Small warehouses with racking up to four beams high often can't pay for a ride-on reach truck. A plain stacker can't put a pallet into their racks either, because its front end meets the bottom beam. They need an electric reach stacker for one trained storeman, who walks with it and rides on it for longer runs.

It works indoors on smooth, flat concrete at 5 to 40 °C and moves 40 pallets a shift. It must pass doorways, ride in a goods lift and turn on the spot. Pallets are 800 x 1,200 mm. Forks and attachments follow ISO 2328 class 2A, and the truck must meet ISO 3691-1.

Customers keep spare 24 V, 280 Ah batteries: 230 kg, 183 x 826 x 585 mm high, with connectors 22 mm higher. They change them from the side.

We expect to sell 300 a year.

| Need | Target or limit |
|---|---|
| Load, centred 600 mm from the fork face | 1,500 kg at full reach up to 3,000 mm; 1,000 kg at the top |
| Forward slope without tipping, loads as above | 4 % |
| Highest fork position | at least 4,400 mm |
| Height with forks down | at most 2,700 mm |
| Lift before the truck grows taller | at least 1,200 mm |
| Top of lowered forks | at most 90 mm |
| Load ahead of all floor-level parts, full reach | at least 75 mm |
| Clear width for a pallet | at least 860 mm |
| Overall width | at most 1,300 mm |
| Mass with battery | at most 2,500 kg |
| Fork tilt | at least 2° each way |
| Sideways fork adjustment | at least 40 mm each way |
| Rider | 100 kg |
| Hand force on the controls | 250 N |
| Works cost | at most 16,000 euros |
| Tooling | at most 120,000 euros |

## Design

Positions along the truck are given from one datum: the mast's centre is 110 mm behind it and the leg tips are 765 mm ahead.

## Carrying 14.7 kN beyond the wheels

**1. Legs beside the pallet, not a counterweight.** The load weighs 1,500 x 9.81 = 14.7 kN. On a counterbalanced truck its centre would lie about 1.0 m ahead of the front axle. A 2,500 kg truck would need its own centre of mass 0.6 m behind that axle just to balance. Legs carry the front wheels forward beside the pallet, so with the reach in the load's centre is only 204 mm ahead of them. The legs stand 964 mm apart, which leaves 953 mm between the ends of the wheel axles.

**2. A scissor in front of a fixed mast.** At full reach the load's centre is 1,600 mm ahead of the mast's centre, a moment of 14.7 x 1.6 = 23.5 kNm.
- A mast that rolls between the legs would pass this through rollers some 300 mm apart: 78 kN, in legs only 140 mm high. Its six rails, about 416 kg, would also travel forward.
- A fixed mast bolts to a sill and to two posts, 632 mm apart in height: 37 kN.

**3. 590 mm of reach.** Level forks then hold the load 125 mm ahead of the leg tips, and 91 mm with the fork tips tilted down, or 85 mm at a pallet's foot, 100 mm lower. With 500 mm of reach only 35 mm would remain, even with level forks. The arms are 760 mm between end pins and swing from 3° to 56° off upright: 760 x (sin 56° - sin 3°) = 590 mm. Equal halves about the centre pin keep the forks level.

**4. Hard tracks for the scissor.** At full reach the load alone puts 14.7 x 1.515 / 0.425 / 2 = 26 kN on each rear runner. These runners therefore bear on 450 HB wear plate, and the arms are 25 mm S355.

**5. Weight at the back.** The battery stands across the truck behind the mast, with the drive unit behind it. Two ballast blocks of about 48 kg fill the space under the drive deck and add about 1 kN at the drive wheel. An estimated 2.5 kN then remains on the rear wheels at full reach. The combined centre of mass then lies 2.5 x 1,360 / 36.2 = 94 mm behind the middle of the load-wheel pairs, or 155 mm behind the front load wheels. At 3,300 mm of lift it is about 2.6 m high: 155 / 2,600 = 6 %.

## High racks, low doors

**6. Three mast stages.** Two stages under a 2,700 mm door have rails of about 2,600 mm with 600 mm of overlap. They lift 2 x 2,000 mm and end near 4,080 mm, which is too low. Three stages give 80 + 1,400 + 2 x 1,700 = 4,880 mm from a closed height of 2,450 mm.

**7. Rails.** The channels are 160 x 55 x 16 mm in S355. The load's moment gives 23.5 kNm / (2 x 149,000 mm³) = 79 MPa. Mast rollers 500 mm apart carry 23.5 kN each.

**8. The free lift moves first, without a sequence valve.** Its one 70 mm bore needs 29.4 kN / 3,850 mm² = 76 bar for the load. The two 45 mm main bores need 92 bar, and they also lift more of the mast. Gravity lowers everything, which saves battery charge. Each lift cylinder has a hose-burst valve in its port.

## Placing the pallet

**9. Tilt and side shift.** The carrier's frame hangs on two pins. A short cylinder tilts it 3° each way. Another cylinder slides the carrier 50 mm each way on bronze wear plates. Pilot check valves hold both.

## One person walking or riding

**10. Controls.** The tiller's angle is read by a sensor, and a motor turns the drive wheel 90° each way, so the truck turns on the spot. With the tiller upright or fully down the brake is on. A button at the head's top reverses the truck away from the operator. Glue alone could let it come off, so a screw sunk below its face holds it too, in a plunger of tapped steel like the throttle shaft. The platform folds up. With it down, the truck travels only while a mat feels the rider.

**11. Battery change.** The battery slides out sideways over the skirt once a gate is unscrewed and lifted out. The covers stay on.

## Keeping tooling small at 300 a year

**12. Plate, bar and section, with few moulds.** The tooling limit rules out castings and injection-moulded body panels.
- Frames, arms and lugs: cut plate, MIG welded. Pivot bores are reamed or ground after welding, because welding moves them.
- Mast rails: sawn from rolled channel.
- Most pins, and the axles: turned from heat-treated 42CrMo4.
- Lift cylinders: honed tube, hardened and chromed rod, iron pistons and glands.
- Covers: 2 mm sheet, bent and powder coated.
- Hoods: 3 mm ABS, vacuum formed, with draft and round corners.
- Tiller head, cowl, reversing button and throttle wings: injection moulded with one 2.5 mm wall. These pieces need screw bosses, deep wells or sockets.

**Bought:** drive unit, power pack, controller, battery, forks, chains, mast rollers, runners, load wheels, casters, small cylinders, valves, gas springs, switches, bushes and seals.

## Order of assembly

1. Weld the chassis with its ballast and legs; weld the masts and frames; ream and paint.
2. Fit load wheels, casters, electrics, drive unit, power pack and platform.
3. Bolt on the outer mast, with shims to suit.
4. Fit pipes and main cylinders, then lower in the middle mast.
5. Build the inner mast with its free-lift cylinder and lower it in.
6. Build the scissor, carriage and front frame as one unit and lower it into the inner mast.
7. Fit the remaining sheaves and chains, and the hoses.
8. Hang the tilt frame, carrier, forks and backrest.
9. Fit top deck, hoods, tiller, battery and covers. Fill, bleed, set the chains and test.

## Check against the brief

| Need | Verdict |
|---|---|
| 1,500 kg to 3,000 mm, 1,000 kg at the top | To be tested; rails 79 MPa |
| 4 % slope | To be tested; estimates 6 % (5 % with mast bend) and 9 % |
| Highest forks | Met, 4,880 mm |
| Closed height | Met, 2,450 mm |
| Lift before growing taller | Met, 1,400 mm |
| Lowered forks | Met, 80 mm |
| Load ahead of floor-level parts | Met, 85 mm at worst |
| Pallet width | Met, 953 mm |
| Overall width | Met, 1,172 mm over axle heads |
| Mass | Met, 2,190 kg |
| Tilt, side shift | Met, 3° and 50 mm each way |
| Turning on the spot | Met, 90° each way |
| Doorways and goods lifts | Missed, no load wheel rated for the 17 kN it takes on a sill |
| Class 2A forks | Met, 407 mm carrier |
| Customers' battery | Met, 188 mm clear at the cover pins for the 183 mm tray |
| 100 kg rider | To be tested; at the rear edge about 70 MPa in the platform arms and 180 MPa in their pins |
| 250 N on the controls | To be tested; the helm's stop pin is highly stressed: with the tiller down, 250 x 580 / 28 = 5.2 kN bends it. Its slotted section must be worked out before release, or a solid pin fitted |
| 40 pallets a shift, 5 to 40 °C, ISO 3691-1 | To be tested; how warm the oil and controller get at 40 °C has to be worked out first |
| Works cost, tooling | Not costed; decisions 8 and 12 serve them, but the parts list, seven injection moulds and the hoods' forming tools must still be priced |

**Trade-offs I accept, and what stays open**
- 1,500 kg reached out at full height would fall below 4 % once the mast bends. Only the load chart forbids it, as on most reach trucks, so its plate lies in the storeman's sight, on the front hood beside the battery gauge.
- Load wheels stand on fixed axles, so on a sill one wheel takes its leg's whole 17 kN. The truck needs a flat floor. Doorways and goods lifts have sills, though, so each load wheel, its bearings and its axle must be rated for 17 kN. At the load per millimetre that the 73 mm tyres bear on a level floor, that takes 146 mm, which is 73 mm more, and each leg has only 64 mm to grow outward.
- The throttle turns only 15° each way, and at one end its tail just meets the hand grip, where it could pinch a finger or stick. This stays open: the wings' tails must be cut back.
- Some hoses bend tightly over the mast pulleys and need compact hose, rated for a 52 mm bend radius at up to 180 bar. I have yet to choose it; if there is none, the pulleys must grow.
- Steering has no mechanical link. If the tiller's sensor fails or the drive wheel doesn't follow it, the controller must cut the drive and apply the brake. The sensor and encoder for this are drawn; the control logic isn't in the model yet.
- The rear hood comes off only after the tiller.

I still have to find load wheels, bearings and axles for 17 kN and fit the legs round them. The model that follows doesn't have them yet, and I won't release the truck without them.

design.py (build123d, millimetres) builds the pieces and their assembly, and ends with product, the parts list, where each made piece names the folder of its shop programs. Its other words: bodies: what moves as one, the first standing still; joins: how the copies of a body hold; joints: a tree, each at 0 in the pose drawn; stops: copies that meet at the end of a range; loops: pins that close a linkage; couples: gears, screws, belts and cables; rolls: how it runs on the floor; springs: their two ends; cables: drawn only; order: each copy with the way it comes from, and how far; show: about six seconds of the product at work; along: threaded on before the wire is fixed; carries: the load of its use; yearly: how many are made in a year; spec: the ratings, loads, sizes and flows of such a product. Part 1 of 4:

FILE: design.py
"""Electric walkie reach stacker, 1,500 kg at 600 mm: triplex mast, scissor reach, fork tilt and side shift."""
from functools import cache
from math import atan2, cos, degrees, hypot, pi, radians, sin, tan

from build123d import *

# x runs rearward, y across the truck, z up. Of two copies the first is on the near side (-y).
X, Y, Z = Vector(1, 0, 0), Vector(0, 1, 0), Vector(0, 0, 1)
PLATE, PLAY, WELD_GAP = 25, 0.05, 0.2
BUSH_FIT, BEARING_FIT = 0.05, 0.02  # interference of bushes in reamed seats, and of rollers, which their channels also keep on
BUSH_BORE = 0.05  # bushes are bought with an E7 bore, which the press closes to 0.005 over size
PITCH = {4: 0.7, 5: 0.8, 6: 1, 8: 1.25, 10: 1.5, 12: 1.75, 14: 1.5, 16: 2, 18: 1.5, 20: 1.5, 36: 1.5, 55: 1.5, 80: 1.5}
CLIP = {20: (19, 1.2), 25: (23.9, 1.2), 30: (28.6, 1.5)}  # DIN 471: groove, thickness

# Chassis and covers
HALF, CORNER_X, TAIL, TAIL_HALF = 430, 770, 905, 230
SILL_Z, CLEAR, GATE_Z, LEDGE, DECK_Z, TOP_DECK_Z, HOOD_Z, HOOD_TOP = 50, 70, 150, 195, 290, 765, 770, 850
SKIRT_T, SKIRT_R, COVER_T, COVER_R, HOOD_T = 10, 15, 2, 6, 3
WALL_T, FRONT_WALL, REAR_WALL, BAY_TOP, BAY_HALF = 15, 265, 472, 790, 415
INSIDE, COVER_X, GATE_T, HOOD_SEAM = HALF - SKIRT_T, REAR_WALL - COVER_T, 5, 636
GATE_SCREW, GATE_RING, GATE_RING_D = (FRONT_WALL + WALL_T / 2, 772), (362, 757), 25
FLANGE_Y, COVER_PIN_Y, COVER_PIN_Z, COVER_PIN_D, COVER_LIFT = 392, 407, (360, 700), 5, 5  # the covers hook down over pins
SEAM_Y, SEAM_SCREWS, REAR_POST = 27, (394, 686), 886
FAN, FAN_HOLE, FAN_PITCH = (654, 660), 128, 105
FAN_SCREWS = [(FAN[0] + i * FAN_PITCH / 2, FAN[1] + k * FAN_PITCH / 2) for i in (-1, 1) for k in (-1, 1)]
DECK_SCREWS = [(REAR_WALL + WALL_T / 2, -300), (REAR_WALL + WALL_T / 2, 300), (REAR_POST + WALL_T / 2, SEAM_Y)]
HOOD_POSTS = [(560, -130), (560, 130), (680, -260), (680, 260)]
GAUGE, STOP_BUTTON, KEY, CHART = (540, -350), (530, 240), (735, -250), (560, -222)
POST_X, POST_Y, POST_W, POST_TOP, LUG_W, LUG_H, MAST_BOLTS = 60, 407, 50, 700, 55, 85, (82, 152)
SHIM_T = 2  # shims under the mast lugs and behind the mast rollers are picked at assembly, from 0 to 4
LEG_Y, LEG_W, LEG_TOP, LEG_TIP, CHEEK_T, CHEEK_END = POST_Y + POST_W + PLATE, 100, 140, -765, 10, -425
AXLES, AXLE_GRIP, WHEEL_D, WHEEL_W = (-696, -573), LEG_W + 0.6, 102, 73
CASTER, CASTER_D, CASTER_TRAIL, CASTER_TOP = (730, 320), 90, 35, 125
DRIVE_X, DRIVE_D, DRIVE_W = 725, 260, 105
DRIVE_SCREWS = [(DRIVE_X + i * 115, k * 150) for i in (-1, 1) for k in (-1, 1)]
PACK, TANK = (625, 305), (260, 210, 215)  # the tank holds 11.7 l, the lift takes 8.1
CONTROLLER, CONTACTOR, FUSE, HORN = (-250, 480), (-60, 640), (90, 640), (30, 400)
PACK_SCREWS = [(PACK[0] - 25, PACK[1] + k * 75) for k in (-1, 1)]
BALLAST, BALLAST_T = (630, 175), 120  # front inner corner of each 48 kg block
PANEL_SCREWS = [(y, z + k * h) for (y, z), h in ((CONTROLLER, 130), (CONTACTOR, 55), (FUSE, 55), (HORN, 45)) for k in (-1, 1)]
HOSE_WAY, CABLE_WAY, GROMMET_D, LONG_GROMMET_D, LEAD_Z = (165, 126), (560, 0), 44, 60, 806
DECK_WAY = (530, HOSE_WAY[0])
AIR_INLETS = [(560, -330), (560, -220)]  # the fan draws through them
HEIGHT_SWITCH, STEP_SWITCH, SWITCH_L, SWITCH_GAP = (-85, 150), (-159, 125), 75, 3  # in the front wall and in the skirt

# Mast: three nested pairs of channels
RAIL_D, RAIL_W, RAIL_T, RAIL_STEP, MAST_X, OUTER_Y = 160, 55, 16, 58, 110, 405
MIDDLE_Y, INNER_Y, CARRIAGE_Y = (OUTER_Y - k * RAIL_STEP for k in (1, 2, 3))
RAIL_FRONT, RAIL_REAR = MAST_X - RAIL_D / 2, MAST_X + RAIL_D / 2
OUTER_Z, MIDDLE_Z, INNER_Z, MAST_TOP, INNER_TOP, TIE_T = 90, 95, 100, 2420, 2400, 30
ROLLER_Z, ROLLER_D, ROLLER_W = (170, 670), RAIL_D - 2 * RAIL_T - 0.8, RAIL_STEP - RAIL_T - SHIM_T - 0.5
BELT_Z, BELT_H, BELT_T, BELT_R, BELT_X, EAR_Z, EAR_T, EAR_HALF = 828, 100, 12, 20, 276, 2140, 40, 435
TIE_X, TIE_W, TIE_GAP = 322, 40, 4  # the outer top tie passes behind the hoses, and clears the top plate
BASE_SCREWS, TIE_SCREWS = [(240, y) for y in (-130, -40, 40, 130)], (MAST_X - 45, MAST_X + 45)
MAST_GAP, FOOT_TIE_T, FOOT_TIE_H = 3, 20, 80  # what is welded behind one mast stands clear of the next one's rails
FOOT_TIE_REAR = RAIL_REAR + MAST_GAP + FOOT_TIE_T
FOOT_Z, STAY_Z, SHELF_REAR, BACK_T, BACK_WAY, STAY_WAY = 230, 520, 226, 20, (94, 296), (249, -225)
LIFT, FREE_LIFT, RAISED = 1700, 1400, 260  # main stroke, free lift, rise of the forks from their lowest as drawn
MAIN, FREE_X = (234, 376), 110
MAIN_CYL, FREE_CYL, OIL_BAR = (45, 35), (70, 50), 180  # bore, rod
BARREL_T, BASE_H, PISTON_H, GLAND_H, GLAND_THREAD, BARREL_THREAD, SEAL_W, PORT_Z = 5, 50, 40, 20, 25, 28, 7, 36
MAIN_TOP, FREE_TOP, FREE_Z = 2300, 1210, FOOT_Z + PLATE
MAIN_SPACER, FREE_SPACER = (42, 3, 390), (60, 4, 135)  # tube, wall, length
SEAL_Z, SEAL_H, BAND_Z, BAND_W, BAND_T, WIPER_Z, LEAD_IN = 6, 5, 20, 9.5, 1.5, 2, (1, 2)  # seal and wiper housings to ISO 5597 and ISO 6195 A
MAIN_PISTON, FREE_PISTON = MAIN_TOP - MAIN_SPACER[2] - LIFT, FREE_TOP - FREE_SPACER[2] - (FREE_LIFT - RAISED) / 2
CHAIN_P, CHAIN_H, CHAIN_W, SHEAVE_R, SHEAVE_W, PULLEY_R = 15.875, 15, 22.8, 50, 28, 52
SHEAVE, CHAIN_Y, FREE_CHAIN_Y, BRACKET_T = (257, 2335), 285, 52, 10
BRACKET_Y = SHEAVE_W / 2 + 1.5
PULLEY_Y = [k * CHAIN_Y - BRACKET_Y - BRACKET_T - 0.5 - SHEAVE_W / 2 for k in (-1, 1)]
HEAD_Z, HEAD_H, HEAD_W = FREE_TOP + GLAND_H + RAISED / 2, 125, 75
HEAD_AXLE_Z, HEAD_PULLEY_Z, HEAD_TOP = HEAD_Z + 85, HEAD_Z + 188, HEAD_Z + 252
SHEAVE_GRIP, HEAD_GRIP, PULLEY_GRIP = 2 * (BRACKET_Y + BRACKET_T) + SHEAVE_W + 0.8, 2 * FREE_CHAIN_Y + SHEAVE_W + 0.6, SHEAVE_W + 14.6
PIPE_X, PIPE_Y, PIPE_D, PIPE_T, PIPE_JOG, PIPE_R = SHEAVE[0] + PULLEY_R, (-358, -322, PULLEY_Y[1]), 12, 1.5, (-60, 55), 45
UNION_D, UNION_STUD, UNION_SEAT, HOSE_END_H = 18, 12, 17, 57  # ISO 8434-1, 12 L
PIPE_PATH = [(0, 0, EAR_Z - UNION_SEAT), (0, 0, 2000), (*PIPE_JOG, 1890), (*PIPE_JOG, BELT_Z - 10)]
REST_POST = (298, 385)
ANCHOR_H, ANCHOR_ROD, ANCHOR_PIN_Z = 90, 65, -59.5  # each anchor takes up 50 of chain

# Reach unit
ARM, SWING, REACH, REAR, PIVOT_Z = 760, 56, 590, 25, 1180  # SWING: degrees off upright, reach out
FRONT, RUNNER_Z = REAR - ARM * sin(radians(SWING)), PIVOT_Z - ARM * cos(radians(SWING))
CENTRE = ((REAR + FRONT) / 2, (PIVOT_Z + RUNNER_Z) / 2)
FOLDED = degrees(atan2(REAR - FRONT - REACH, (ARM**2 - (REAR - FRONT - REACH)**2)**0.5))
INNER_ARM_Y, OUTER_ARM_Y, ARM_LUG_Y, HANGER_Y, TILT_EAR_Y = (126 + k * (PLATE + 2) for k in range(5))
PIN, SEAT, CENTRE_PIN, CENTRE_SEAT, BUSH_L, RUNNER_PIN, RUNNER_D, RUNNER_W, SLOT, TRACK_W = 35, 41, 50, 58, 28, 40, 75.5, 32.5, 76, 30
CARRIAGE_Z, CARRIAGE_TOP, SIDE_T, CARRIAGE_ROLLERS = 365, 1230, 20, (440, 900, 1160)
SIDE_Y, BAR_SCREWS, BAR_X = CARRIAGE_Y - SIDE_T, (410, 590, 770), (SLOT + PLATE) / 2
CYL_PIN, CYL_Y, ROD_AT = (160, 1150), 100, 300
GUIDE_Y, GUIDE_Z, GUIDE_TOP, GUIDE_T = 81, 375, 800, 12
BEAM, BEAM_T, BEAM_X, BEAM_Z = 80, 8, -760, 1050
TILT, TILT_PIN, TILT_CYL_Z, TILT_PLATE_X, VALVE_Y = 3, (-742, 995), 505, -700, (-42, -14, 14, 42)
RAM_EYE, RAM_EYE_W, RAM_GRIP = (-775, TILT_CYL_Z), 30, 2 * PLATE + 31.6
ARM_KEEPER, TILT_KEEPER, STEP_KEEPER = (24, 44, 235), (24, 44, 90), (14, 32, 270)  # boss, reach, direction

# Fork carrier to ISO 2328 class 2A: 407 high, 16 lip, 20 degree bevel
FACE, CARRIER_T, CARRIER_W, CARRIER_Z, CARRIER_H, LIP, LIP_H, BEVEL = -850, 40, 800, 376, 407, 16, 13, 20
BACK, CARRIER_TOP, UPPER_H, LOWER_H = FACE + CARRIER_T, CARRIER_Z + CARRIER_H, 130, 70
NOTCHES, NOTCH_W, NOTCH_H, LIP_R, LIP_BREAK = [k * (60 + 55 * i) for k in (-1, 1) for i in range(6)], 16, 10, 3, 2
FORK_L, FORK_W, FORK_T, FORK_Z, FORK_Y, HOOK_TOP = 1070, 100, 40, CARRIER_Z - 76, 335, 835
SHIFT, SHIFT_CYL, SHIFT_LUG_Y, HOOK_Y, KEEPER_Y = 50, (-738, 672), 370, 105, 120
SHIFT_RAIL, HOOK_RAIL, SHIFT_RAIL_T, HOOK_RAIL_T, SHIFT_RAIL_L = (415, 460), (645, 735), 30, 35, 600  # each rail from z to z
PAD_L, PAD_W, PAD_T, PAD_SCREWS, PAD_SINK = 150, 28, 5, (-50, 50), 0.8
HOOK, HOOK_BEVEL, NIPPLE_X = (100, 60, 60, 41, 30), 8, 20  # length, width, height, throat, lip
KEEPER, KEEPER_SCREWS, THROAT_R = (70, 50, 40, 36.5, 16), (-20, 20), 2
HANGER_X, HANGER_W, KEEPER_Z = BACK + 0.5 + HOOK_RAIL_T, 75, 402
REST_X, REST_Z, REST_TOP, REST_RAIL_Z, REST_T, REST_R, REST_PITCH = FACE + 13, 545, 1278, 955, 10, 15, 167
REST_BOLTS = [(FACE + CARRIER_T / 2, z) for z in (571, 728)]

# Tiller, measured from its steering axis; it stands turned by HELM_TURN
STEER_X, HELM_TURN, SWIVEL_Z, SWIVEL_T, TILLER_DROP = 690, -10, 856, 12, 75
TILLER_X, TILLER_Z, TILLER_TUBE, TILLER_FOOT, TILLER_TOP = 145, 915, (50, 60, 6), 965, 1285
SPRING_FRONT, SPRING_REAR = (-45, 886), (TILLER_X + 18, TILLER_Z - 26)
BRAKE_SWITCH = (TILLER_X - 45, TILLER_Z - 17)  # the cheek covers it, and frees the brake, from 20 to 55 degrees
DOWEL_D, DOWEL_AT, STOP_D, STEER_TAIL, MAGNET_SINK = 10, 133, 25, 62, 2
SENSOR_SCREWS = [(45, -13), (45, 13)]
HELM_STOPS = [(STEER_X + (DOWEL_D + STOP_D) / 2, k * 28) for k in (-1, 1)]  # close to the shaft, which keeps the pin's overhang short
SHELL, DRAFT, STEER_GRIP, TILLER_GRIP, COWL_SCREWS = 2.5, 2, 102, 82.8, [(20, -60), (20, 60)]
GRIP_Z, GRIP_TOP, GRIP_HALF, GRIP_FRONT, GRIP_REAR, GRIP_D, THROTTLE_Z, WING, BELLY = 1177, 254, 41, 36, 44, 30, 228, 24, 4
GRIP_PATH = [(-30, 188), (-196, 188), (-168, 53), (-30, 24)]
COWL_ROWS = [(-135, 35, 872, 18, 886), (-70, 82, 886, 38, 927), (10, 105, 888, 48, 946), (60, 101, 888, 50, 958), (98, 88, 888, 50, 960)]
HEAD_SCREWS, HEAD_SEAT = [(y, z) for y in (-12, 12) for z in (25, 85)], TILLER_TUBE[0] / 2 + SHELL
SHELL_SCREWS, LID_SCREWS = [(k * y, z) for k in (-1, 1) for y, z in ((100, 80), (100, GRIP_PATH[0][1]))], [(0, 95), (0, 165)]
MODULE, MODULE_SCREWS, MODULE_TAB, KEYPAD_Z, SQUARE = ((-18, -26, 203), (24, 26, 248)), [(-15, 190), (15, 190)], 3, 150, 8
THROTTLE_END = GRIP_HALF + 3 + WING - SHELL
BUTTON_Z, BUTTON_SEAT, PLUNGER_Z = GRIP_TOP + BELLY + 0.5, 14, MODULE[1][2] - 10 + BELLY  # the seat sinks the screw's head below the button's face
PLUNGER_L = BUTTON_Z + BUTTON_SEAT - SHELL - PLUNGER_Z
HELM = Pos(STEER_X, 0, 0) * Rot(0, 0, HELM_TURN)

# Platform, measured from its hinge
STEP, STEP_SLOPE, STEP_FOLD, STEP_LUG_Y, STEP_T, STEP_HALF, STEP_END = (955, 170), 8, 82, 170, 15, 225, 445
STEP_ARM_Y, TREAD, DECK_T, DECK_R, RIM_T, RIM_R, MAT_T, RIB_PITCH = STEP_LUG_Y - 1 - STEP_T, -30, 4, 6, 5, 12, 5, 12
STRUT_FRONT, STRUT_REAR, STRUT_W = (805, 95), (STEP[0] - 12, STEP[1] - 45), 20  # the platform stays down and stays folded
STRUT_Y = STEP_ARM_Y - STRUT_W / 2
SWITCH_MAT_T, MAT_WAY, RIM_SCREWS = 3, (112, 110), [(y, TREAD - 15) for y in (-150, 0, 150)]

BASE = (Align.CENTER, Align.CENTER, Align.MIN)


# ---------------------------------------------------------------- places and features
def aim(at, way):
    return Plane(at, z_dir=way).location


def side(y):
    """For a plate drawn in x, z: it lies from y toward -y."""
    return Plane((0, y, 0), X, -Y).location


def sides(y, t=PLATE):
    return [side(-y), side(y + t)]


def across(x):
    """For a plate drawn in y, z: it lies from x toward +x."""
    return Plane((x, 0, 0), Y, X).location


def levels(z, t):
    return [Pos(0, 0, z + t) * Rot(180, 0, 0), Pos(0, 0, z)]


def outward(xz, y, way=1):
    return [aim((xz[0], k * y, xz[1]), Y * k * way) for k in (-1, 1)]


def rails(x, y, z, turn=0):
    return [Pos(x, k * y, z) * Rot(0, 0, turn + 90 + 90 * k) for k in (-1, 1)]


def polar(at, r, angle):
    return at[0] + r * cos(radians(angle)), at[1] + r * sin(radians(angle))


def between(a, b, y):
    """For a link drawn along x: from a toward b in the x, z plane at y."""
    return side(y) * Pos(*a) * Rot(0, 0, degrees(atan2(b[1] - a[1], b[0] - a[0])))


def both(half):
    return [(x, -y, *r) for x, y, *r in half] + half[::-1]


def box(x0, y0, x1, y1, r=0):
    return [(x0, y0, r), (x1, y0, r), (x1, y1, r), (x0, y1, r)]


def plan(inset, front, r=0):
    """Half of the body's plan, inset from its outer faces."""
    turn = atan2(HALF - TAIL_HALF, TAIL - CORNER_X)
    return [(front, HALF - inset), (CORNER_X - inset * tan(turn / 2), HALF - inset, r), (TAIL - inset, TAIL_HALF - inset * tan(pi / 4 - turn / 2), r)]


def outline(points):
    """A closed outline; a third number rounds that corner."""
    with BuildSketch() as s:
        Polygon(*[p[:2] for p in points], align=None)
        for x, y, r in (p for p in points if p[2:] and p[2]):
            fillet(s.vertices().sort_by_distance((x, y, 0))[0], r)
    return s.sketch


def rod(at, way, d, length, mode=Mode.ADD):
    with Locations(aim(at, way)):
        Cylinder(d / 2, length, align=BASE, mode=mode)


def block(low, high, mode=Mode.ADD):
    with Locations(tuple(low)):
        Box(*(b - a for a, b in zip(low, high)), align=Align.MIN, mode=mode)


def hole(at, way, d, depth):
    rod(at, way, d, depth, Mode.SUBTRACT)


def tap(at, way, d, depth):
    hole(at, way, d, depth)
    hole(at, way, round(d - PITCH[d], 1), depth + 2 * PITCH[d])


def countersink(at, way, d):
    with Locations(aim(at, way)):
        Cone(1.12 * d, d / 2, 0.62 * d, align=BASE, mode=Mode.SUBTRACT)


def plate(t, points, holes=(), taps=()):
    """A cut plate with through holes (x, y, d) and blind tapped holes."""
    with BuildPart() as p:
        extrude(outline(points), t, dir=Z)
        for x, y, d in holes:
            hole((x, y, 0), Z, d, t)
        for t in taps:
            tap(*t)
    return p.part


def folded(path, t, r, z0, z1):
    """A strip bent along path, its outer face, which turns left at each corner."""
    with BuildPart() as p:
        with BuildSketch(Plane.XY.offset(z0)):
            with BuildLine():
                FilletPolyline(*[q[:2] for q in path], radius=r + t)
                offset(amount=t, side=Side.LEFT)
            make_face()
        extrude(amount=z1 - z0, dir=Z)
    return p.part


def turned(points, holes=(), taps=()):
    """A turned piece from its half section (diameter, z)."""
    with BuildPart() as p:
        with BuildSketch(Plane.XZ):
            Polygon(*[(d / 2, z) for d, z in points], align=None)
        revolve(axis=Axis.Z)
        for h in holes:
            hole(*h)
        for t in taps:
            tap(*t)
    return p.part


def ring(bore, d, length):
    return turned([(bore, 0), (d, 0), (d, length), (bore, length)])


def groove(d, root, z, width):
    return [(d, z), (root, z), (root, z + width), (d, z + width)]


def channel(depth, width, wall, length, holes=(), taps=()):
    with BuildPart() as p:
        block((-depth / 2, 0, 0), (depth / 2, width, length))
        block((wall - depth / 2, wall, 0), (depth / 2 - wall, width, length), Mode.SUBTRACT)
        for z, d in holes:
            hole((0, 0, z), Y, d, wall)
        for t in taps:
            tap(*t)
    return p.part


def tube(w, h, wall, length, holes=()):
    with BuildPart() as p:
        with BuildSketch():
            RectangleRounded(w, h, 2 * wall)
            RectangleRounded(w - 2 * wall, h - 2 * wall, wall, mode=Mode.SUBTRACT)
        extrude(amount=length)
        for at, way, d in holes:
            hole(at, way, d, wall)
    return p.part


def pin(d, grip, head=True, tail=5, holes=()):
    """A pin with a circlip groove at grip; without a head, it has a chamfer for its weld."""
    s, (root, clip) = d - PLAY, CLIP[d]
    start = [(0, -4), (d + 8, -4), (d + 8, 0), (s, 0)] if head else [(0, 0), (s - 4, 0), (s, 2)]
    return turned([*start, *groove(s, root, grip, clip + 0.1), (s, grip + tail - 1), (s - 2, grip + tail), (0, grip + tail)], holes)


def plain_pin(d, length):
    s = d - PLAY
    return turned([(0, 0), (s - 4, 0), (s, 2), (s, length - 2), (d - 3, length), (0, length)])


def chamfered(d, length, taps=(), depth=LEAD_IN[0]):
    """A rod with a lead-in at its top, for a wiper or a bush."""
    return turned([(0, 0), (d, 0), (d, length - LEAD_IN[1]), (d - 2 * depth, length), (0, length)], taps=taps)


def stub(d, length, spigot, depth, taps=()):
    """A journal below z = 0 and the spigot that is plug-welded into its plate."""
    s = spigot - WELD_GAP
    return turned([(0, -length), (d - 2, -length), (d, 1 - length), (d, 0), (s, 0), (s, depth - 1), (s - 2, depth), (0, depth)], taps=taps)


# ---------------------------------------------------------------- chassis
SKIRT_PATH = both(plan(0, RAIL_REAR))
NEAR_PATH = [(COVER_X, -FLANGE_Y), *both(plan(0, COVER_X))[:3], (TAIL, -1)]
FAR_PATH = [(x, -y) for x, y, *_ in NEAR_PATH[::-1]]
BELT_PATH = both([(MAST_X + 30, OUTER_Y + BELT_T), (BELT_X, OUTER_Y + BELT_T)])


def make_skirt():
    with BuildPart() as p:
        add(folded(SKIRT_PATH, SKIRT_T, SKIRT_R, CLEAR, DECK_Z))
        block((0, -HALF, LEDGE), (COVER_X, HALF, DECK_Z), Mode.SUBTRACT)
        add(across(TAIL - SKIRT_T) * plate(SKIRT_T, box(STRUT_Y - 12, 88, STRUT_Y + 12, 158, 6)), mode=Mode.SUBTRACT)  # gas spring window
        hole((TAIL, *STEP_SWITCH), -X, 12.5, SKIRT_T)
    return p.part


def make_front_wall():
    edge = [(INSIDE, CLEAR), (INSIDE, GATE_Z), (BAY_HALF, GATE_Z), (BAY_HALF, BAY_TOP)]
    screws = [((k * BAY_HALF, GATE_SCREW[1], WALL_T / 2), -X * k, 8, 20) for k in (-1, 1)]
    return plate(WALL_T, edge + [(-y, z) for y, z in edge[::-1]], [(*HOSE_WAY, GROMMET_D), (*HEIGHT_SWITCH, 12.5)], screws)

def make_rear_wall():
    holes = [(*HOSE_WAY, GROMMET_D), *[(y, z, 6) for y, z in PANEL_SCREWS], *[(k * COVER_PIN_Y, z, COVER_PIN_D) for k in (-1, 1) for z in COVER_PIN_Z]]
    top = TOP_DECK_Z - WALL_T
    return plate(WALL_T, box(-INSIDE, CLEAR, INSIDE, top), holes, [((y, top, WALL_T / 2), -Y, 8, 20) for _, y in DECK_SCREWS[:2]])


def make_battery_floor():
    """Level with the skirt's ledge, so that the battery slides out sideways; the gates drop in between."""
    return plate(WALL_T, box(FRONT_WALL + WALL_T, 1 - BAY_HALF, REAR_WALL, BAY_HALF - 1))

def make_drive_deck():
    holes = [(DRIVE_X, 0, 290), (*DECK_WAY, LONG_GROMMET_D), *[(x, y, d) for places, d in ((AIR_INLETS, 90), (DRIVE_SCREWS, 12), (PACK_SCREWS, 13.5)) for x, y in places]]
    return plate(20, both(plan(SKIRT_T, REAR_WALL + WALL_T, SKIRT_R)), holes)


def make_ballast():
    """Keeps the drive wheel down with the rated load reached out."""
    front, corner, tail = plan(SKIRT_T + 2, BALLAST[0], SKIRT_R)
    return plate(BALLAST_T, [BALLAST, (tail[0], BALLAST[1]), tail, corner, front])


def make_caster_shelf():
    _, corner, tail = plan(SKIRT_T, 0)
    return plate(20, [(670, 260), (860, 260), (860, 260 + 5), (corner[0] - 8, INSIDE), (670, INSIDE)], [(*CASTER, 16)])


def make_rear_post():
    top = TOP_DECK_Z - WALL_T
    return plate(WALL_T, box(SEAM_Y - 35, DECK_Z, SEAM_Y + 35, top), [(SEAM_Y, z, 8) for z in SEAM_SCREWS], [((SEAM_Y, top, WALL_T / 2), -Y, 8, 20)])


def make_sill():
    return plate(20, both([(RAIL_REAR + 2, 300), (POST_X, 300), (POST_X, POST_Y), (FRONT_WALL + WALL_T, POST_Y)]),
                 [(x, y, 16) for x, y in BASE_SCREWS] + [(MAIN[0], k * MAIN[1], 30) for k in (-1, 1)])


def make_mast_post():
    return plate(POST_W, box(POST_X, SILL_Z, RAIL_REAR, POST_TOP), taps=[((x, POST_TOP, POST_W / 2), -Y, 16, 32) for x in MAST_BOLTS])


def make_mast_shim():
    return plate(SHIM_T, box(POST_X, POST_Y, RAIL_REAR, POST_Y + POST_W, 3), [(x, POST_Y + POST_W / 2, 17.5) for x in MAST_BOLTS])


def make_post_stay():
    return plate(20, [(RAIL_REAR, POST_Y), (FRONT_WALL, POST_Y), (FRONT_WALL, HALF), (RAIL_REAR, POST_Y + POST_W)])


def make_leg_gusset():
    return plate(PLATE, [(-175, CLEAR), (RAIL_REAR, CLEAR), (RAIL_REAR, 210), (38, 210, 40), (-175, LEG_TOP + 10, 8)])


def make_rear_gusset():
    return plate(WALL_T, [(RAIL_REAR, HALF), (340, HALF), (340, HALF + 15, 8), (RAIL_REAR, LEG_Y + 45)])


def make_leg():
    inner, outer = LEG_Y + CHEEK_T + 1, LEG_Y + LEG_W - CHEEK_T - 1  # the flame-cut tongue has play between its cheeks
    return plate(LEG_TOP - CLEAR, [(-505, inner), (CHEEK_END, inner), (CHEEK_END, LEG_Y), (RAIL_REAR, LEG_Y), (RAIL_REAR, LEG_Y + LEG_W, 35),
                                   (CHEEK_END, LEG_Y + LEG_W), (CHEEK_END, outer), (-505, outer)])


def make_leg_cheek():
    return plate(CHEEK_T, [(LEG_TIP, 132, 6), (LEG_TIP, 60, 10), (-715, 24, 25), (-555, 24, 25), (-505, CLEAR, 20), (CHEEK_END, CLEAR), (CHEEK_END, LEG_TOP), (-640, LEG_TOP)],
                 [(x, WHEEL_D / 2, 20) for x in AXLES])


def make_leg_nose():
    return plate(CHEEK_T, box(CHEEK_T - LEG_W / 2, 65, LEG_W / 2 - CHEEK_T, 128))


def make_wheel_axle():
    return pin(20, AXLE_GRIP)


def make_battery_gate():
    ear = [(FRONT_WALL - 6, BAY_TOP + 3, 6), (FRONT_WALL - 6, 755, 6), (FRONT_WALL, 740, 6)]  # edge round the screw
    return plate(GATE_T, box(FRONT_WALL, GATE_Z, COVER_X - 2, BAY_TOP + 3, 6)[:3] + ear, [(*GATE_SCREW, 9), (*GATE_RING, GATE_RING_D)])


def make_top_deck():
    holes = [(STEER_X, 0, 50), (*CABLE_WAY, GROMMET_D), *[(STEER_X + x, y, 6) for x, y in SENSOR_SCREWS], *[(x, y, 9) for x, y in DECK_SCREWS]]
    front, *rest = plan(3, REAR_WALL, SKIRT_R)
    return plate(WALL_T, both([(*front, 8), *rest]), holes)


def make_hood_post():
    return turned([(0, 0), (20, 0), (20, HOOD_TOP - HOOD_T - TOP_DECK_Z), (0, HOOD_TOP - HOOD_T - TOP_DECK_Z)], taps=[((0, 0, HOOD_TOP - HOOD_T - TOP_DECK_Z), -Z, 6, 16)])


# ---------------------------------------------------------------- covers
def hook_slots(k):
    """In a cover's front flange: with its seam screws out, the cover lifts off its pins and comes away sideways."""
    r = COVER_PIN_D / 2
    inner, outer, low, high = COVER_PIN_Y - r - 0.3, COVER_PIN_Y + r + 0.3, -COVER_LIFT - r - 0.3, -COVER_LIFT + r + 0.3
    slot = [(FLANGE_Y - 1, low), (outer, low, r), (outer, r, r), (inner, r, r), (inner, high, 1), (FLANGE_Y - 1, high)]
    for z in COVER_PIN_Z:
        add(across(COVER_X) * plate(COVER_T, [(k * y, z + h, *corner) for y, h, *corner in slot]), mode=Mode.SUBTRACT)


def make_near_cover():
    with BuildPart() as p:
        add(folded(NEAR_PATH, COVER_T, COVER_R, DECK_Z + 1, TOP_DECK_Z - 1))
        hook_slots(-1)
        for (x, z), d in [(FAN, FAN_HOLE), *[(at, 5.5) for at in FAN_SCREWS]]:
            hole((x, -HALF, z), Y, d, COVER_T)
    return p.part


def make_far_cover():
    with BuildPart() as p:
        add(folded(FAR_PATH, COVER_T, COVER_R, DECK_Z + 1, TOP_DECK_Z - 1))
        hook_slots(1)
        for z in SEAM_SCREWS:
            hole((TAIL, SEAM_Y, z), -X, 9, COVER_T)
    return p.part


def make_cover_tongue():
    return plate(COVER_T, box(-40, DECK_Z + 40, SEAM_Y + 20, TOP_DECK_Z - 40, 5), [(SEAM_Y, z, 9) for z in SEAM_SCREWS])


@cache
def hood_body(inset):
    """Both hoods as one solid; inset by the wall, it is the room inside them."""
    with BuildPart() as p:
        for z, lean, front in ((HOOD_Z - 1, -6, COVER_X - 1), (HOOD_TOP - inset, 30 - inset / 2, COVER_X + 12 - inset / 6)):
            half = plan(lean + 1.1 * inset, front + inset, 45 - inset)
            add(Pos(0, 0, z) * outline(both([(*half[0], 20 - inset), *half[1:]])))
        loft(ruled=True)
        fillet(p.edges().group_by(Axis.Z)[-1], 10 - inset)
    return p.part


def hood(x0, x1, holes):
    with BuildPart() as p:
        add(hood_body(0))
        add(hood_body(HOOD_T), mode=Mode.SUBTRACT)
        block((x0, -500, HOOD_Z), (x1, 500, HOOD_TOP + 1), Mode.INTERSECT)
        for x, y, d in holes:
            hole((x, y, HOOD_TOP), -Z, d, HOOD_T)
    return p.part


def make_front_hood():
    with BuildPart() as p:
        add(hood(0, HOOD_SEAM - 1, [(*GAUGE, 22.5), (*STOP_BUTTON, 22.5), *[(x, y, 7) for x, y in HOOD_POSTS[:2]]]))
        hole((COVER_X - 2, 0, LEAD_Z), X, 40, 20)  # battery leads
    return p.part


def make_rear_hood():
    return hood(HOOD_SEAM + 1, 1000, [(STEER_X, 0, 56), (*KEY, 22.5), *[(x, y, 7) for x, y in HOOD_POSTS[2:]]])


# ---------------------------------------------------------------- tiller
def make_steering_tube():
    return ring(36, 50 - WELD_GAP, HOOD_TOP - TOP_DECK_Z + WALL_T)


def make_steering_shaft():
    return pin(30, STEER_GRIP, tail=STEER_TAIL, holes=[((-15, 0, DOWEL_AT), X, DOWEL_D, 30), ((0, 0, -4), Z, 13, 123), ((0, 0, 112), -X, 12, 15),
                                                        ((0, 0, STEER_GRIP + STEER_TAIL), -Z, 10.1, MAGNET_SINK)])


def make_steering_stop():
    return ring(0, STOP_D, 38)


def make_swivel_plate():
    return plate(SWIVEL_T, both([(-80, 48, 10), (20, 76, 20), (95, 48), (195, 48, 15)]), [(0, 0, 13), *[(x, y, 6) for x, y in COWL_SCREWS]])


def make_swivel_ear():
    z = SWIVEL_Z + SWIVEL_T
    return plate(10, [(-62, z), (TILLER_X + 38, z), (TILLER_X + 30, TILLER_Z + 28, 26), (TILLER_X - 30, TILLER_Z + 28, 20), (60, 902, 30), (-62, 902, 10)],
                 [(TILLER_X, TILLER_Z, 20), (*SPRING_FRONT, 10), (*BRAKE_SWITCH, 8)])


def make_tiller_cheek():
    """One toe meets the swivel plate with the tiller upright, the other with it down."""
    drop, half, top = TILLER_Z - SWIVEL_Z - SWIVEL_T, TILLER_TUBE[0] / 2, TILLER_FOOT - TILLER_Z
    heel = polar((0, 0), hypot(20, drop), degrees(atan2(-drop, 20)) + TILLER_DROP)
    return plate(10, [(-half, top), (-38, 10, 30), (-35, -drop), (-28, -drop), (10, -44, 30), (42, -24, 30), heel, (42, 32, 25), (half, top)],
                 [(0, 0, 20), (SPRING_REAR[0] - TILLER_X, SPRING_REAR[1] - TILLER_Z, 10)])


def make_tiller_pin():
    return pin(20, TILLER_GRIP)


def make_tiller_arm():
    return tube(*TILLER_TUBE, TILLER_TOP - TILLER_FOOT, [((-TILLER_TUBE[0] / 2, y, GRIP_Z - TILLER_FOOT + z), X, 6) for y, z in HEAD_SCREWS])


def well(at, floor, d, inset):
    """A screw well, sunk from outside into a moulding; inset by the wall, it is its back."""
    with Locations((*at, floor - inset)):
        Cone(d / 2 + inset, d / 2 + inset + 2, 100, align=BASE, mode=Mode.SUBTRACT)


def moulding(body, bosses=(), holes=()):
    """A body hollowed to one wall; screw bosses (x, y, foot) hang from its roof."""
    with BuildPart() as p:
        add(body(0))
        add(body(SHELL), mode=Mode.SUBTRACT)
        for foot in bosses:
            add(Pos(*foot) * Solid.make_cone(4.1, 4.7, 40) & body(SHELL / 2))
            add(Pos(*foot) * Solid.make_cone(1.9, 1.5, 40) & body(SHELL), mode=Mode.SUBTRACT)
        for h in holes:
            hole(*h)
    return p.part


def dome(points, height, lean, r, inset):
    """A drafted solid on an outline, its top leaning about x and y and its rim rounded."""
    with BuildPart() as p:
        extrude(offset(outline(points), -inset), height + 20, dir=Z, taper=DRAFT)
        top = Plane(Pos(0, 0, height - inset) * Rot(*lean, 0))
        split(bisect_by=top, keep=Keep.BOTTOM)
        fillet(p.faces().filter_by(top).sort_by(Axis.Z)[-1].edges(), r - inset)
    return p.part


@cache
def cowl_body(inset):
    foot_z = SWIVEL_Z + 2
    with BuildPart() as p:
        for x, foot, shoulder, ridge, top in COWL_ROWS:
            half = [(foot - inset, foot_z), (foot - 1.5 - inset, shoulder - inset / 2, 9 - inset), (ridge - inset / 2, top - inset, 14 - inset)]
            add(across(x) * outline(half + [(-y, z, *r) for y, z, *r in half[::-1]]))
        loft()
        split(bisect_by=Plane((COWL_ROWS[0][0] + 1 + inset, 0, foot_z), z_dir=(1, 0, -0.04)))
        split(bisect_by=Plane((COWL_ROWS[-1][0] - 3 + inset, 0, foot_z), z_dir=(-1, 0, -0.05)))
        for at in COWL_SCREWS:
            well(at, SWIVEL_Z + SWIVEL_T + SHELL, 14, inset)
    return p.part


def make_cowl():
    return moulding(cowl_body, holes=[((*at, SWIVEL_Z + SWIVEL_T), Z, 6.6, SHELL) for at in COWL_SCREWS])


def head_body(depth, inset, wells=()):
    """Half of the tiller head, lying on its parting: the centre housing, two loop grips and their webs."""
    with BuildPart() as p:
        with BuildLine() as loop:
            FilletPolyline(*GRIP_PATH, radius=45)
        with BuildSketch(Plane(loop.line @ 0, z_dir=loop.line % 0)):
            Circle(GRIP_D / 2 - inset)
        sweep(path=loop.line)
        split(bisect_by=Plane.XY)
        for x, high, y0, y1 in ((-30, 28, 16, 150), (-168, 8, 62, 84)):
            add(across(x) * outline([(y0 + inset, 0), (y0 + 4 + inset, high - inset), (y1 - 4 - inset, high - inset), (y1 - inset, 0)]))
        loft()
        mirror(about=Plane.YZ)
        add(dome(box(-GRIP_HALF, 0, GRIP_HALF, GRIP_TOP, 14), depth, (0, 0), 6, inset))
        for at, floor, d in wells:
            well(at, floor, d, inset)
    return p.part


@cache
def front_head_body(inset):
    return head_body(GRIP_FRONT, inset, [(at, HEAD_SEAT, 14) for at in HEAD_SCREWS] + [(at, SHELL, 10.5) for at in SHELL_SCREWS])


@cache
def rear_head_body(inset):
    return head_body(GRIP_REAR, inset)


def head_shell(body, bosses, holes):
    """With its notches for the arm, the throttle shaft and the belly plunger."""
    w, h = TILLER_TUBE[1] / 2 + 0.2, TILLER_TUBE[0] / 2 + 0.2
    with BuildPart() as p:
        add(moulding(body, bosses, [*holes, ((-GRIP_HALF, THROTTLE_Z, 0), X, 12, 2 * GRIP_HALF), ((0, GRIP_TOP, 0), -Y, 12, 5)]))
        add(side(8) * plate(8, [(-w - 0.6, 0), (w + 0.6, 0), (w, h, 6), (-w, h, 6)]), mode=Mode.SUBTRACT)
    return p.part


def make_front_head_shell():
    holes = [((*at, HEAD_SEAT), -Z, 6.6, SHELL) for at in HEAD_SCREWS] + [((*at, 0), Z, 5.3, SHELL) for at in SHELL_SCREWS] + [((0, KEYPAD_Z, GRIP_FRONT), -Z, 8, SHELL)]
    return head_shell(front_head_body, [(*at, -MODULE[0][0]) for at in MODULE_SCREWS], holes)


def make_rear_head_shell():
    pads = [(k * 15, 100, TILLER_TUBE[0] / 2 + 0.2) for k in (-1, 1)]  # they back the arm when the head is pushed
    return head_shell(rear_head_body, [(*at, 0) for at in SHELL_SCREWS] + pads, [((*at, GRIP_REAR), -Z, 5.3, SHELL) for at in LID_SCREWS])


def head_cover_body(inset):
    return dome(box(-34, 7, 34, 192, 10), 8, (3.5, 0), 6, inset)


def make_head_cover():
    return moulding(head_cover_body, [(*at, 0) for at in LID_SCREWS])


def square_socket(floor):
    s = SQUARE / 2 + 0.1
    extrude(Pos(0, 0, floor - 5.5) * outline(box(-6.5, -6.5, 6.5, 6.5, 3)), 6.7, dir=Z, taper=-1)
    extrude(Pos(0, 0, floor) * outline(box(-s, -s, s, s)), 5.5, dir=-Z, taper=-1, mode=Mode.SUBTRACT)


def belly_button_body(inset):
    with BuildPart() as p:
        add(dome(box(-34, -32, 46, 32, 14), 19, (0, 9), 9, inset))
        well((0, 0), BUTTON_SEAT, 12, inset)
    return p.part


def make_belly_button():
    with BuildPart() as p:
        add(moulding(belly_button_body))
        square_socket(BUTTON_SEAT - SHELL)
        hole((0, 0, BUTTON_SEAT), -Z, 4.5, SHELL)  # for its screw
    return p.part


def wing_body(inset):
    points = [(-40, -2, 6), (-10, -13, 20), (22, -13, 10), (28, -58, 7), (46, -54, 8), (46, 2, 25), (18, 16, 20), (-8, 13, 20), (-35, 18, 6)]
    return dome(points, WING, (0, 0), 3.5, inset)


def make_near_throttle_wing():
    with BuildPart() as p:
        add(moulding(wing_body))
        square_socket(WING - SHELL)
        hole((0, 0, WING), -Z, 4.5, SHELL)  # for its screw
    return p.part


def make_far_throttle_wing():
    return mirror(make_near_throttle_wing(), Plane.YZ)


# ---------------------------------------------------------------- platform
STEP_FRAME = Pos(STEP[0], 0, STEP[1]) * Rot(0, -STEP_SLOPE, 0)
TOE_PATH = [(5, 6), (62, TREAD - DECK_T), (STEP_END - RIM_T, TREAD - DECK_T)]
RIM_PATH = both([(92, STEP_HALF), (STEP_END - 45, STEP_HALF), (STEP_END, STEP_HALF - 45)])


def sloped(a, b, *r):
    return (*polar(polar((0, 0), a, STEP_SLOPE), b, STEP_SLOPE + 90), *r)


def tread(inset):
    cut = STEP_HALF - 45 - inset * tan(pi / 8)
    return [(92, STEP_HALF - inset), (STEP_END - 45 - inset * tan(pi / 8), STEP_HALF - inset, RIM_R), (STEP_END - inset, cut, RIM_R)]


def make_platform_lug():
    return plate(STEP_T, [(TAIL, 84), (995, 80, 12), (1026, 130, 15), (985, 205, 40), (945, 212, 10), (TAIL, 212)], [(*STEP, 20), (*polar(STEP, *STEP_KEEPER[1:]), 8)])


def make_platform_stop():
    return plate(12, box(TAIL, -STEP_LUG_Y, STEP[0] - 15, STEP_LUG_Y))


def make_spring_lug():
    return plate(STEP_T, [(STRUT_FRONT[0] - 18, 78, 12), (TAIL - SKIRT_T, 78), (TAIL - SKIRT_T, 160), (STRUT_FRONT[0] - 18, 112, 12)], [(*STRUT_FRONT, 8)])


def make_platform_arm():
    """Its toe bears under the stop when down, its top edge against it when folded."""
    points = [(-32, 30), (-30, -58, 18), (-2, -78, 15), (40, -74, 20), sloped(130, -64, 60), sloped(390, -60), sloped(390, TREAD - DECK_T), sloped(88, TREAD - DECK_T), sloped(88, -15, 8), sloped(50, 15, 8), sloped(22, 15), (0, 26, 15), (-20, 30)]
    return plate(STEP_T, points, [(0, 0, 20), (STRUT_REAR[0] - STEP[0], STRUT_REAR[1] - STEP[1], 8)])


def make_platform_deck():
    with BuildPart() as p:
        add(side(0) * folded(TOE_PATH, DECK_T, DECK_R, -STEP_HALF, STEP_HALF))
        extrude(Pos(0, 0, -50) * outline(both([(0, STEP_ARM_Y), (92, STEP_ARM_Y), *tread(RIM_T + WELD_GAP)])), 80, dir=Z, mode=Mode.INTERSECT)
        hole((*MAT_WAY, TREAD), -Z, 10, DECK_T)  # lead of the switch mat
    return p.part


def make_platform_rim():
    with BuildPart() as p:
        add(folded(RIM_PATH, RIM_T, RIM_R, TREAD - 30, TREAD + SWITCH_MAT_T + 2))
        for y, z in RIM_SCREWS:
            hole((STEP_END, y, z), -X, 6, RIM_T)
    return p.part


def make_platform_mat():
    with BuildPart() as p:
        extrude(outline(both(tread(RIM_T + 1))), MAT_T, dir=Z)
        with Locations((0, 0, MAT_T)):
            with GridLocations(0, RIB_PITCH, 1, 35):
                Box(2 * STEP_END, 5, 4, mode=Mode.SUBTRACT)
    return p.part


def make_platform_pin():
    return plain_pin(20, 2 * STEP_T + 6)


def keeper(d, boss, reach, _):
    """A flag, welded to its pin and screwed to the lug."""
    with BuildPart() as p:
        with BuildSketch():
            Circle(boss)
            with Locations((reach, 0)):
                Circle(10)
            lean = degrees(atan2((reach**2 - (boss - 10)**2)**0.5, boss - 10))
            Polygon(polar((0, 0), boss, -lean), polar((reach, 0), 10, -lean), polar((reach, 0), 10, lean), polar((0, 0), boss, lean), align=None)
        extrude(amount=5)
        hole((0, 0, 0), Z, d + WELD_GAP, 5)
        hole((reach, 0, 0), Z, 9, 5)
    return p.part


def make_small_keeper():
    return keeper(20, *STEP_KEEPER)


def make_keeper():
    return keeper(PIN, *ARM_KEEPER)

# ---------------------------------------------------------------- mast
def make_outer_rail():
    return channel(RAIL_D, RAIL_W, RAIL_T, MAST_TOP - OUTER_Z)


def make_middle_rail():
    return channel(RAIL_D, RAIL_W, RAIL_T, MAST_TOP - MIDDLE_Z, [(z - MIDDLE_Z, 40) for z in ROLLER_Z])


def make_inner_rail():
    length = INNER_TOP - INNER_Z
    return channel(RAIL_D, RAIL_W, RAIL_T, length, [(z - INNER_Z, 40) for z in ROLLER_Z], [((x - MAST_X, RAIL_T / 2, length), -Z, 8, 20) for x in TIE_SCREWS])

def make_mast_base():
    return plate(20, both([(RAIL_REAR + 2, 300), (RAIL_FRONT, 300), (RAIL_FRONT, OUTER_Y), (FRONT_WALL - 2, OUTER_Y)]),
                 [(x, y, 17.5) for x, y in BASE_SCREWS] + [(MAIN[0], k * MAIN[1], 13.5) for k in (-1, 1)])


def make_mast_belt():
    return folded(BELT_PATH, BELT_T, BELT_R, BELT_Z, BELT_Z + BELT_H)


def make_pipe_stay():
    return plate(6, box(232, -335, BELT_X - BELT_T, 335), [(PIPE_X + PIPE_JOG[0], y + PIPE_JOG[1], PIPE_D + 1) for y in PIPE_Y] + [(*STAY_WAY, 12)])


def make_mast_lug():
    z = POST_TOP + SHIM_T
    with BuildPart() as p:
        block((POST_X, z, 0), (RAIL_REAR, z + LUG_H, LUG_W))
        for x in MAST_BOLTS:
            hole((x, z, LUG_W / 2), Y, 18.5, LUG_H)
        hole((sum(MAST_BOLTS) / 2, z + 35, 0), Z, 20, LUG_W)
    return p.part


def make_bumper():
    return plate(20, box(-20, 257, 20, 329, 4))


def ear(pipes, inner):
    """Steadies a main cylinder, and takes a chain anchor and the pipe unions; the barrel floats in it, and follows its rod."""
    relief = [(RAIL_REAR - 5, OUTER_Y), (RAIL_REAR + 1, OUTER_Y + 6, 3), (RAIL_REAR + 6, OUTER_Y + 1, 3), (RAIL_REAR, OUTER_Y - 5)]  # round the rail's corner
    points = [(150, OUTER_Y), *relief, (RAIL_REAR, 350), (214, 334), (232, 308), (262, 308, 15), (280, inner, 10), (333, inner, 10), (333, 390, 20), (290, EAR_HALF, 20), (150, EAR_HALF)]
    return plate(EAR_T, points, [(*MAIN, MAIN_CYL[0] + 2 * BARREL_T + 2), (SHEAVE[0] + SHEAVE_R, CHAIN_Y, 17), *[(PIPE_X, abs(y), UNION_D) for y in pipes]])


def make_near_ear():
    return ear(PIPE_Y[:2], 262)


def make_far_ear():
    return ear(PIPE_Y[2:], 222)


def make_rest_post():
    return turned([(0, 0), (28, 0), (28, MAST_TOP - EAR_Z - EAR_T), (0, MAST_TOP - EAR_Z - EAR_T)])


def make_pipe():
    with BuildPart() as p:
        with BuildLine() as path:
            FilletPolyline(*PIPE_PATH, radius=PIPE_R)
        with BuildSketch(Plane.XY.offset(PIPE_PATH[0][2])):
            Circle(PIPE_D / 2)
            Circle(PIPE_D / 2 - PIPE_T, mode=Mode.SUBTRACT)
        sweep(path=path.line)
    return p.part


def top_seam(gap):
    """Half of the line between the outer top tie and the top plate; it lets the rollers and the cylinder glands down."""
    side_y, bay_y, rear_y, rear = OUTER_Y - RAIL_T + 1 - gap, MAIN[1] + 35 - gap, 367 - gap, TIE_X - gap
    return [(RAIL_FRONT, side_y), (198 + gap / 2, side_y), (215 + gap / 2, bay_y, 10), (253 - gap / 2, bay_y, 10), (284 - gap / 2, rear_y, 10), (rear, rear_y, 10), (rear, 190), (rear - 12, 150)]


def make_outer_top_tie():
    """Holds the outer rails together, and stays with them; the inner masts rise through it."""
    rear = TIE_X + TIE_W
    edge = [(RAIL_FRONT, EAR_HALF, 5), (rear - 62, EAR_HALF, 60), (rear, 375, 60), (rear, 200, 40), (rear - 12, 150, 40)]
    return plate(TIE_T, both(edge[::-1] + top_seam(0)))


def make_top_plate():
    """The middle mast's top tie: both main rods lift it, and it lies on the outer rails when down."""
    web, flange = MIDDLE_Y - RAIL_T, RAIL_REAR - RAIL_T + 3
    opening = [(SHELF_REAR + 2, 306, 8), (flange, 306), (flange, web), (RAIL_FRONT, web)]
    with BuildPart() as p:
        add(plate(TIE_T, both(opening + top_seam(TIE_GAP)), [(MAIN[0], k * MAIN[1], 13.5) for k in (-1, 1)]))
        for k in (-1, 1):
            countersink((MAIN[0], k * MAIN[1], TIE_T), -Z, 12)
    return p.part


def make_middle_tie():
    """It stands on the middle rails by two feet, and bridges the inner ones."""
    foot, end = INNER_Y + 8, 320
    return plate(FOOT_TIE_H, both([(RAIL_REAR + MAST_GAP, foot - MAST_GAP), (RAIL_REAR, foot), (RAIL_REAR, end), (FOOT_TIE_REAR, end)]))


def make_sheave_bracket():
    x, z = SHEAVE
    return plate(BRACKET_T, [(x - 28, MAST_TOP), (x - 28, z - 32, 26), (x + 26, z - 32, 26), (x + 45, MAST_TOP)], [(x, z, 30)])


def wheel(bore, tread, rim):
    return turned([(bore, 0), (rim, 0), *groove(rim, tread, 2, SHEAVE_W - 4), (rim, SHEAVE_W), (bore, SHEAVE_W)])


def make_sheave():
    return wheel(36, 2 * SHEAVE_R - CHAIN_H, 2 * SHEAVE_R + 6)


def make_hose_pulley():
    return wheel(30.3, 2 * PULLEY_R - 11, 2 * PULLEY_R + 12)


def make_sheave_pin():
    return pin(30, SHEAVE_GRIP)


def make_roller_stub():
    return stub(50 + BEARING_FIT, ROLLER_W - 3, 40, 12)


def make_inner_top_tie():
    return plate(20, box(RAIL_FRONT, -INNER_Y, RAIL_REAR, INNER_Y, 5), [(x, k * (INNER_Y - RAIL_T / 2), 9) for x in TIE_SCREWS for k in (-1, 1)])


def make_foot_shelf():
    relief = [(RAIL_REAR, INNER_Y - MAST_GAP), (RAIL_REAR + MAST_GAP, INNER_Y), (RAIL_REAR + MAST_GAP, 303)]  # for the middle rail
    return plate(PLATE, both([(FREE_X - 43, 18, 20), (FREE_X - 18, 46), (RAIL_REAR, 150), *relief, (SHELF_REAR, 303)]), [(FREE_X, 0, 13.5), *[(SHEAVE[0] - SHEAVE_R, k * CHAIN_Y, 17) for k in (-1, 1)]])


def make_stay_shelf():
    holes = [(FREE_X, 0, FREE_CYL[0] + 2 * BARREL_T + 1), *[(FREE_X + SHEAVE_R, k * FREE_CHAIN_Y, 17) for k in (-1, 1)]]
    return plate(PLATE, both([(FREE_X - 18, 62), (RAIL_REAR, 120), (RAIL_REAR, 268), (RAIL_REAR + BACK_T, 268)]), holes)


def make_inner_back():
    return plate(BACK_T, box(-262, FREE_Z, 262, STAY_Z), [(*BACK_WAY, LONG_GROMMET_D)])


# ---------------------------------------------------------------- lift cylinders: oil under the piston; the rod side is dry, and breathes through the gland
def cylinder_base(bore, _):
    d, s = bore + 2 * BARREL_T, bore - WELD_GAP
    return turned([(0, 0), (d, 0), (d, BASE_H - 5), (d - 8, BASE_H), (s, BASE_H), (s, BASE_H + 9), (s - 2, BASE_H + 10), (0, BASE_H + 10)],
                  [((0, 0, BASE_H + 10), -Z, 10, 29), ((0, 0, PORT_Z), Y, 8, d / 2)], [((0, 0, 0), Z, 12, 18), ((0, d / 2, PORT_Z), -Y, 14, 13)])


def barrel(bore, length):
    """Its mouth has a lead-in for the piston seal."""
    d = bore + 2 * BARREL_T
    return turned([(bore, 0), (d, 0), (d, length), (bore + 2 * LEAD_IN[0], length), (bore, length - LEAD_IN[1])])


def spacer(d, wall, length):
    """A stop tube on the piston: it keeps the rod guided at full lift, and lets the piston sweep the air out at the bottom."""
    return ring(d - 2 * wall, d, length)


def gland(bore, rod_d):
    d, h = bore + 2 * BARREL_T, GLAND_H + GLAND_THREAD
    return turned([(rod_d + 4, 0), (d + 8, 0), (d + 10, 1), (d + 10, h), (d, h), *groove(d, d + 0.6, GLAND_H, 4)[:0:-1], (rod_d, GLAND_H), *groove(rod_d, rod_d + 8, WIPER_Z, 5)[:0:-1], (rod_d + 4, WIPER_Z)],
                  [((0, 0, GLAND_H - 6), Y, 3, d)])  # breather


def piston(bore, rod_d):
    """The U-cup snaps over a low lip, which lets the oil into it."""
    d, lip = bore - 0.5, bore - SEAL_H
    return turned([(12.5, 0), (lip, 0), (lip, SEAL_Z), *groove(d, bore - 2 * SEAL_H, SEAL_Z, SEAL_W + 1)[1:], *groove(d, bore - 2 * BAND_T, BAND_Z, BAND_W + 0.2),
                   (d, PISTON_H - 1), (d - 2, PISTON_H), (rod_d, PISTON_H), (rod_d, PISTON_H - 6), (12.5, PISTON_H - 6)])


def piston_rod(d, length, top):
    """Its ground lead-in ends at the wiper's own bore."""
    return chamfered(d - 0.1, length, [((0, 0, 0), Z, 12, 26)] + [((0, 0, length), -Z, 12, 26)] * top, 0.45)


def make_main_base():
    return cylinder_base(*MAIN_CYL)


def make_main_barrel():
    return barrel(MAIN_CYL[0], MAIN_TOP - OUTER_Z - BASE_H)


def make_main_spacer():
    return spacer(*MAIN_SPACER)


def make_main_gland():
    return gland(*MAIN_CYL)


def make_main_piston():
    return piston(*MAIN_CYL)


def make_main_rod():
    return piston_rod(MAIN_CYL[1], MAST_TOP - MAIN_PISTON + 6, True)


def make_free_base():
    return cylinder_base(*FREE_CYL)


def make_free_barrel():
    return barrel(FREE_CYL[0], FREE_TOP - FREE_Z - BASE_H)


def make_free_spacer():
    return spacer(*FREE_SPACER)


def make_free_gland():
    return gland(*FREE_CYL)


def make_free_piston():
    return piston(*FREE_CYL)


def make_free_rod():
    return piston_rod(FREE_CYL[1], HEAD_Z + 30 - FREE_PISTON + 6, False)
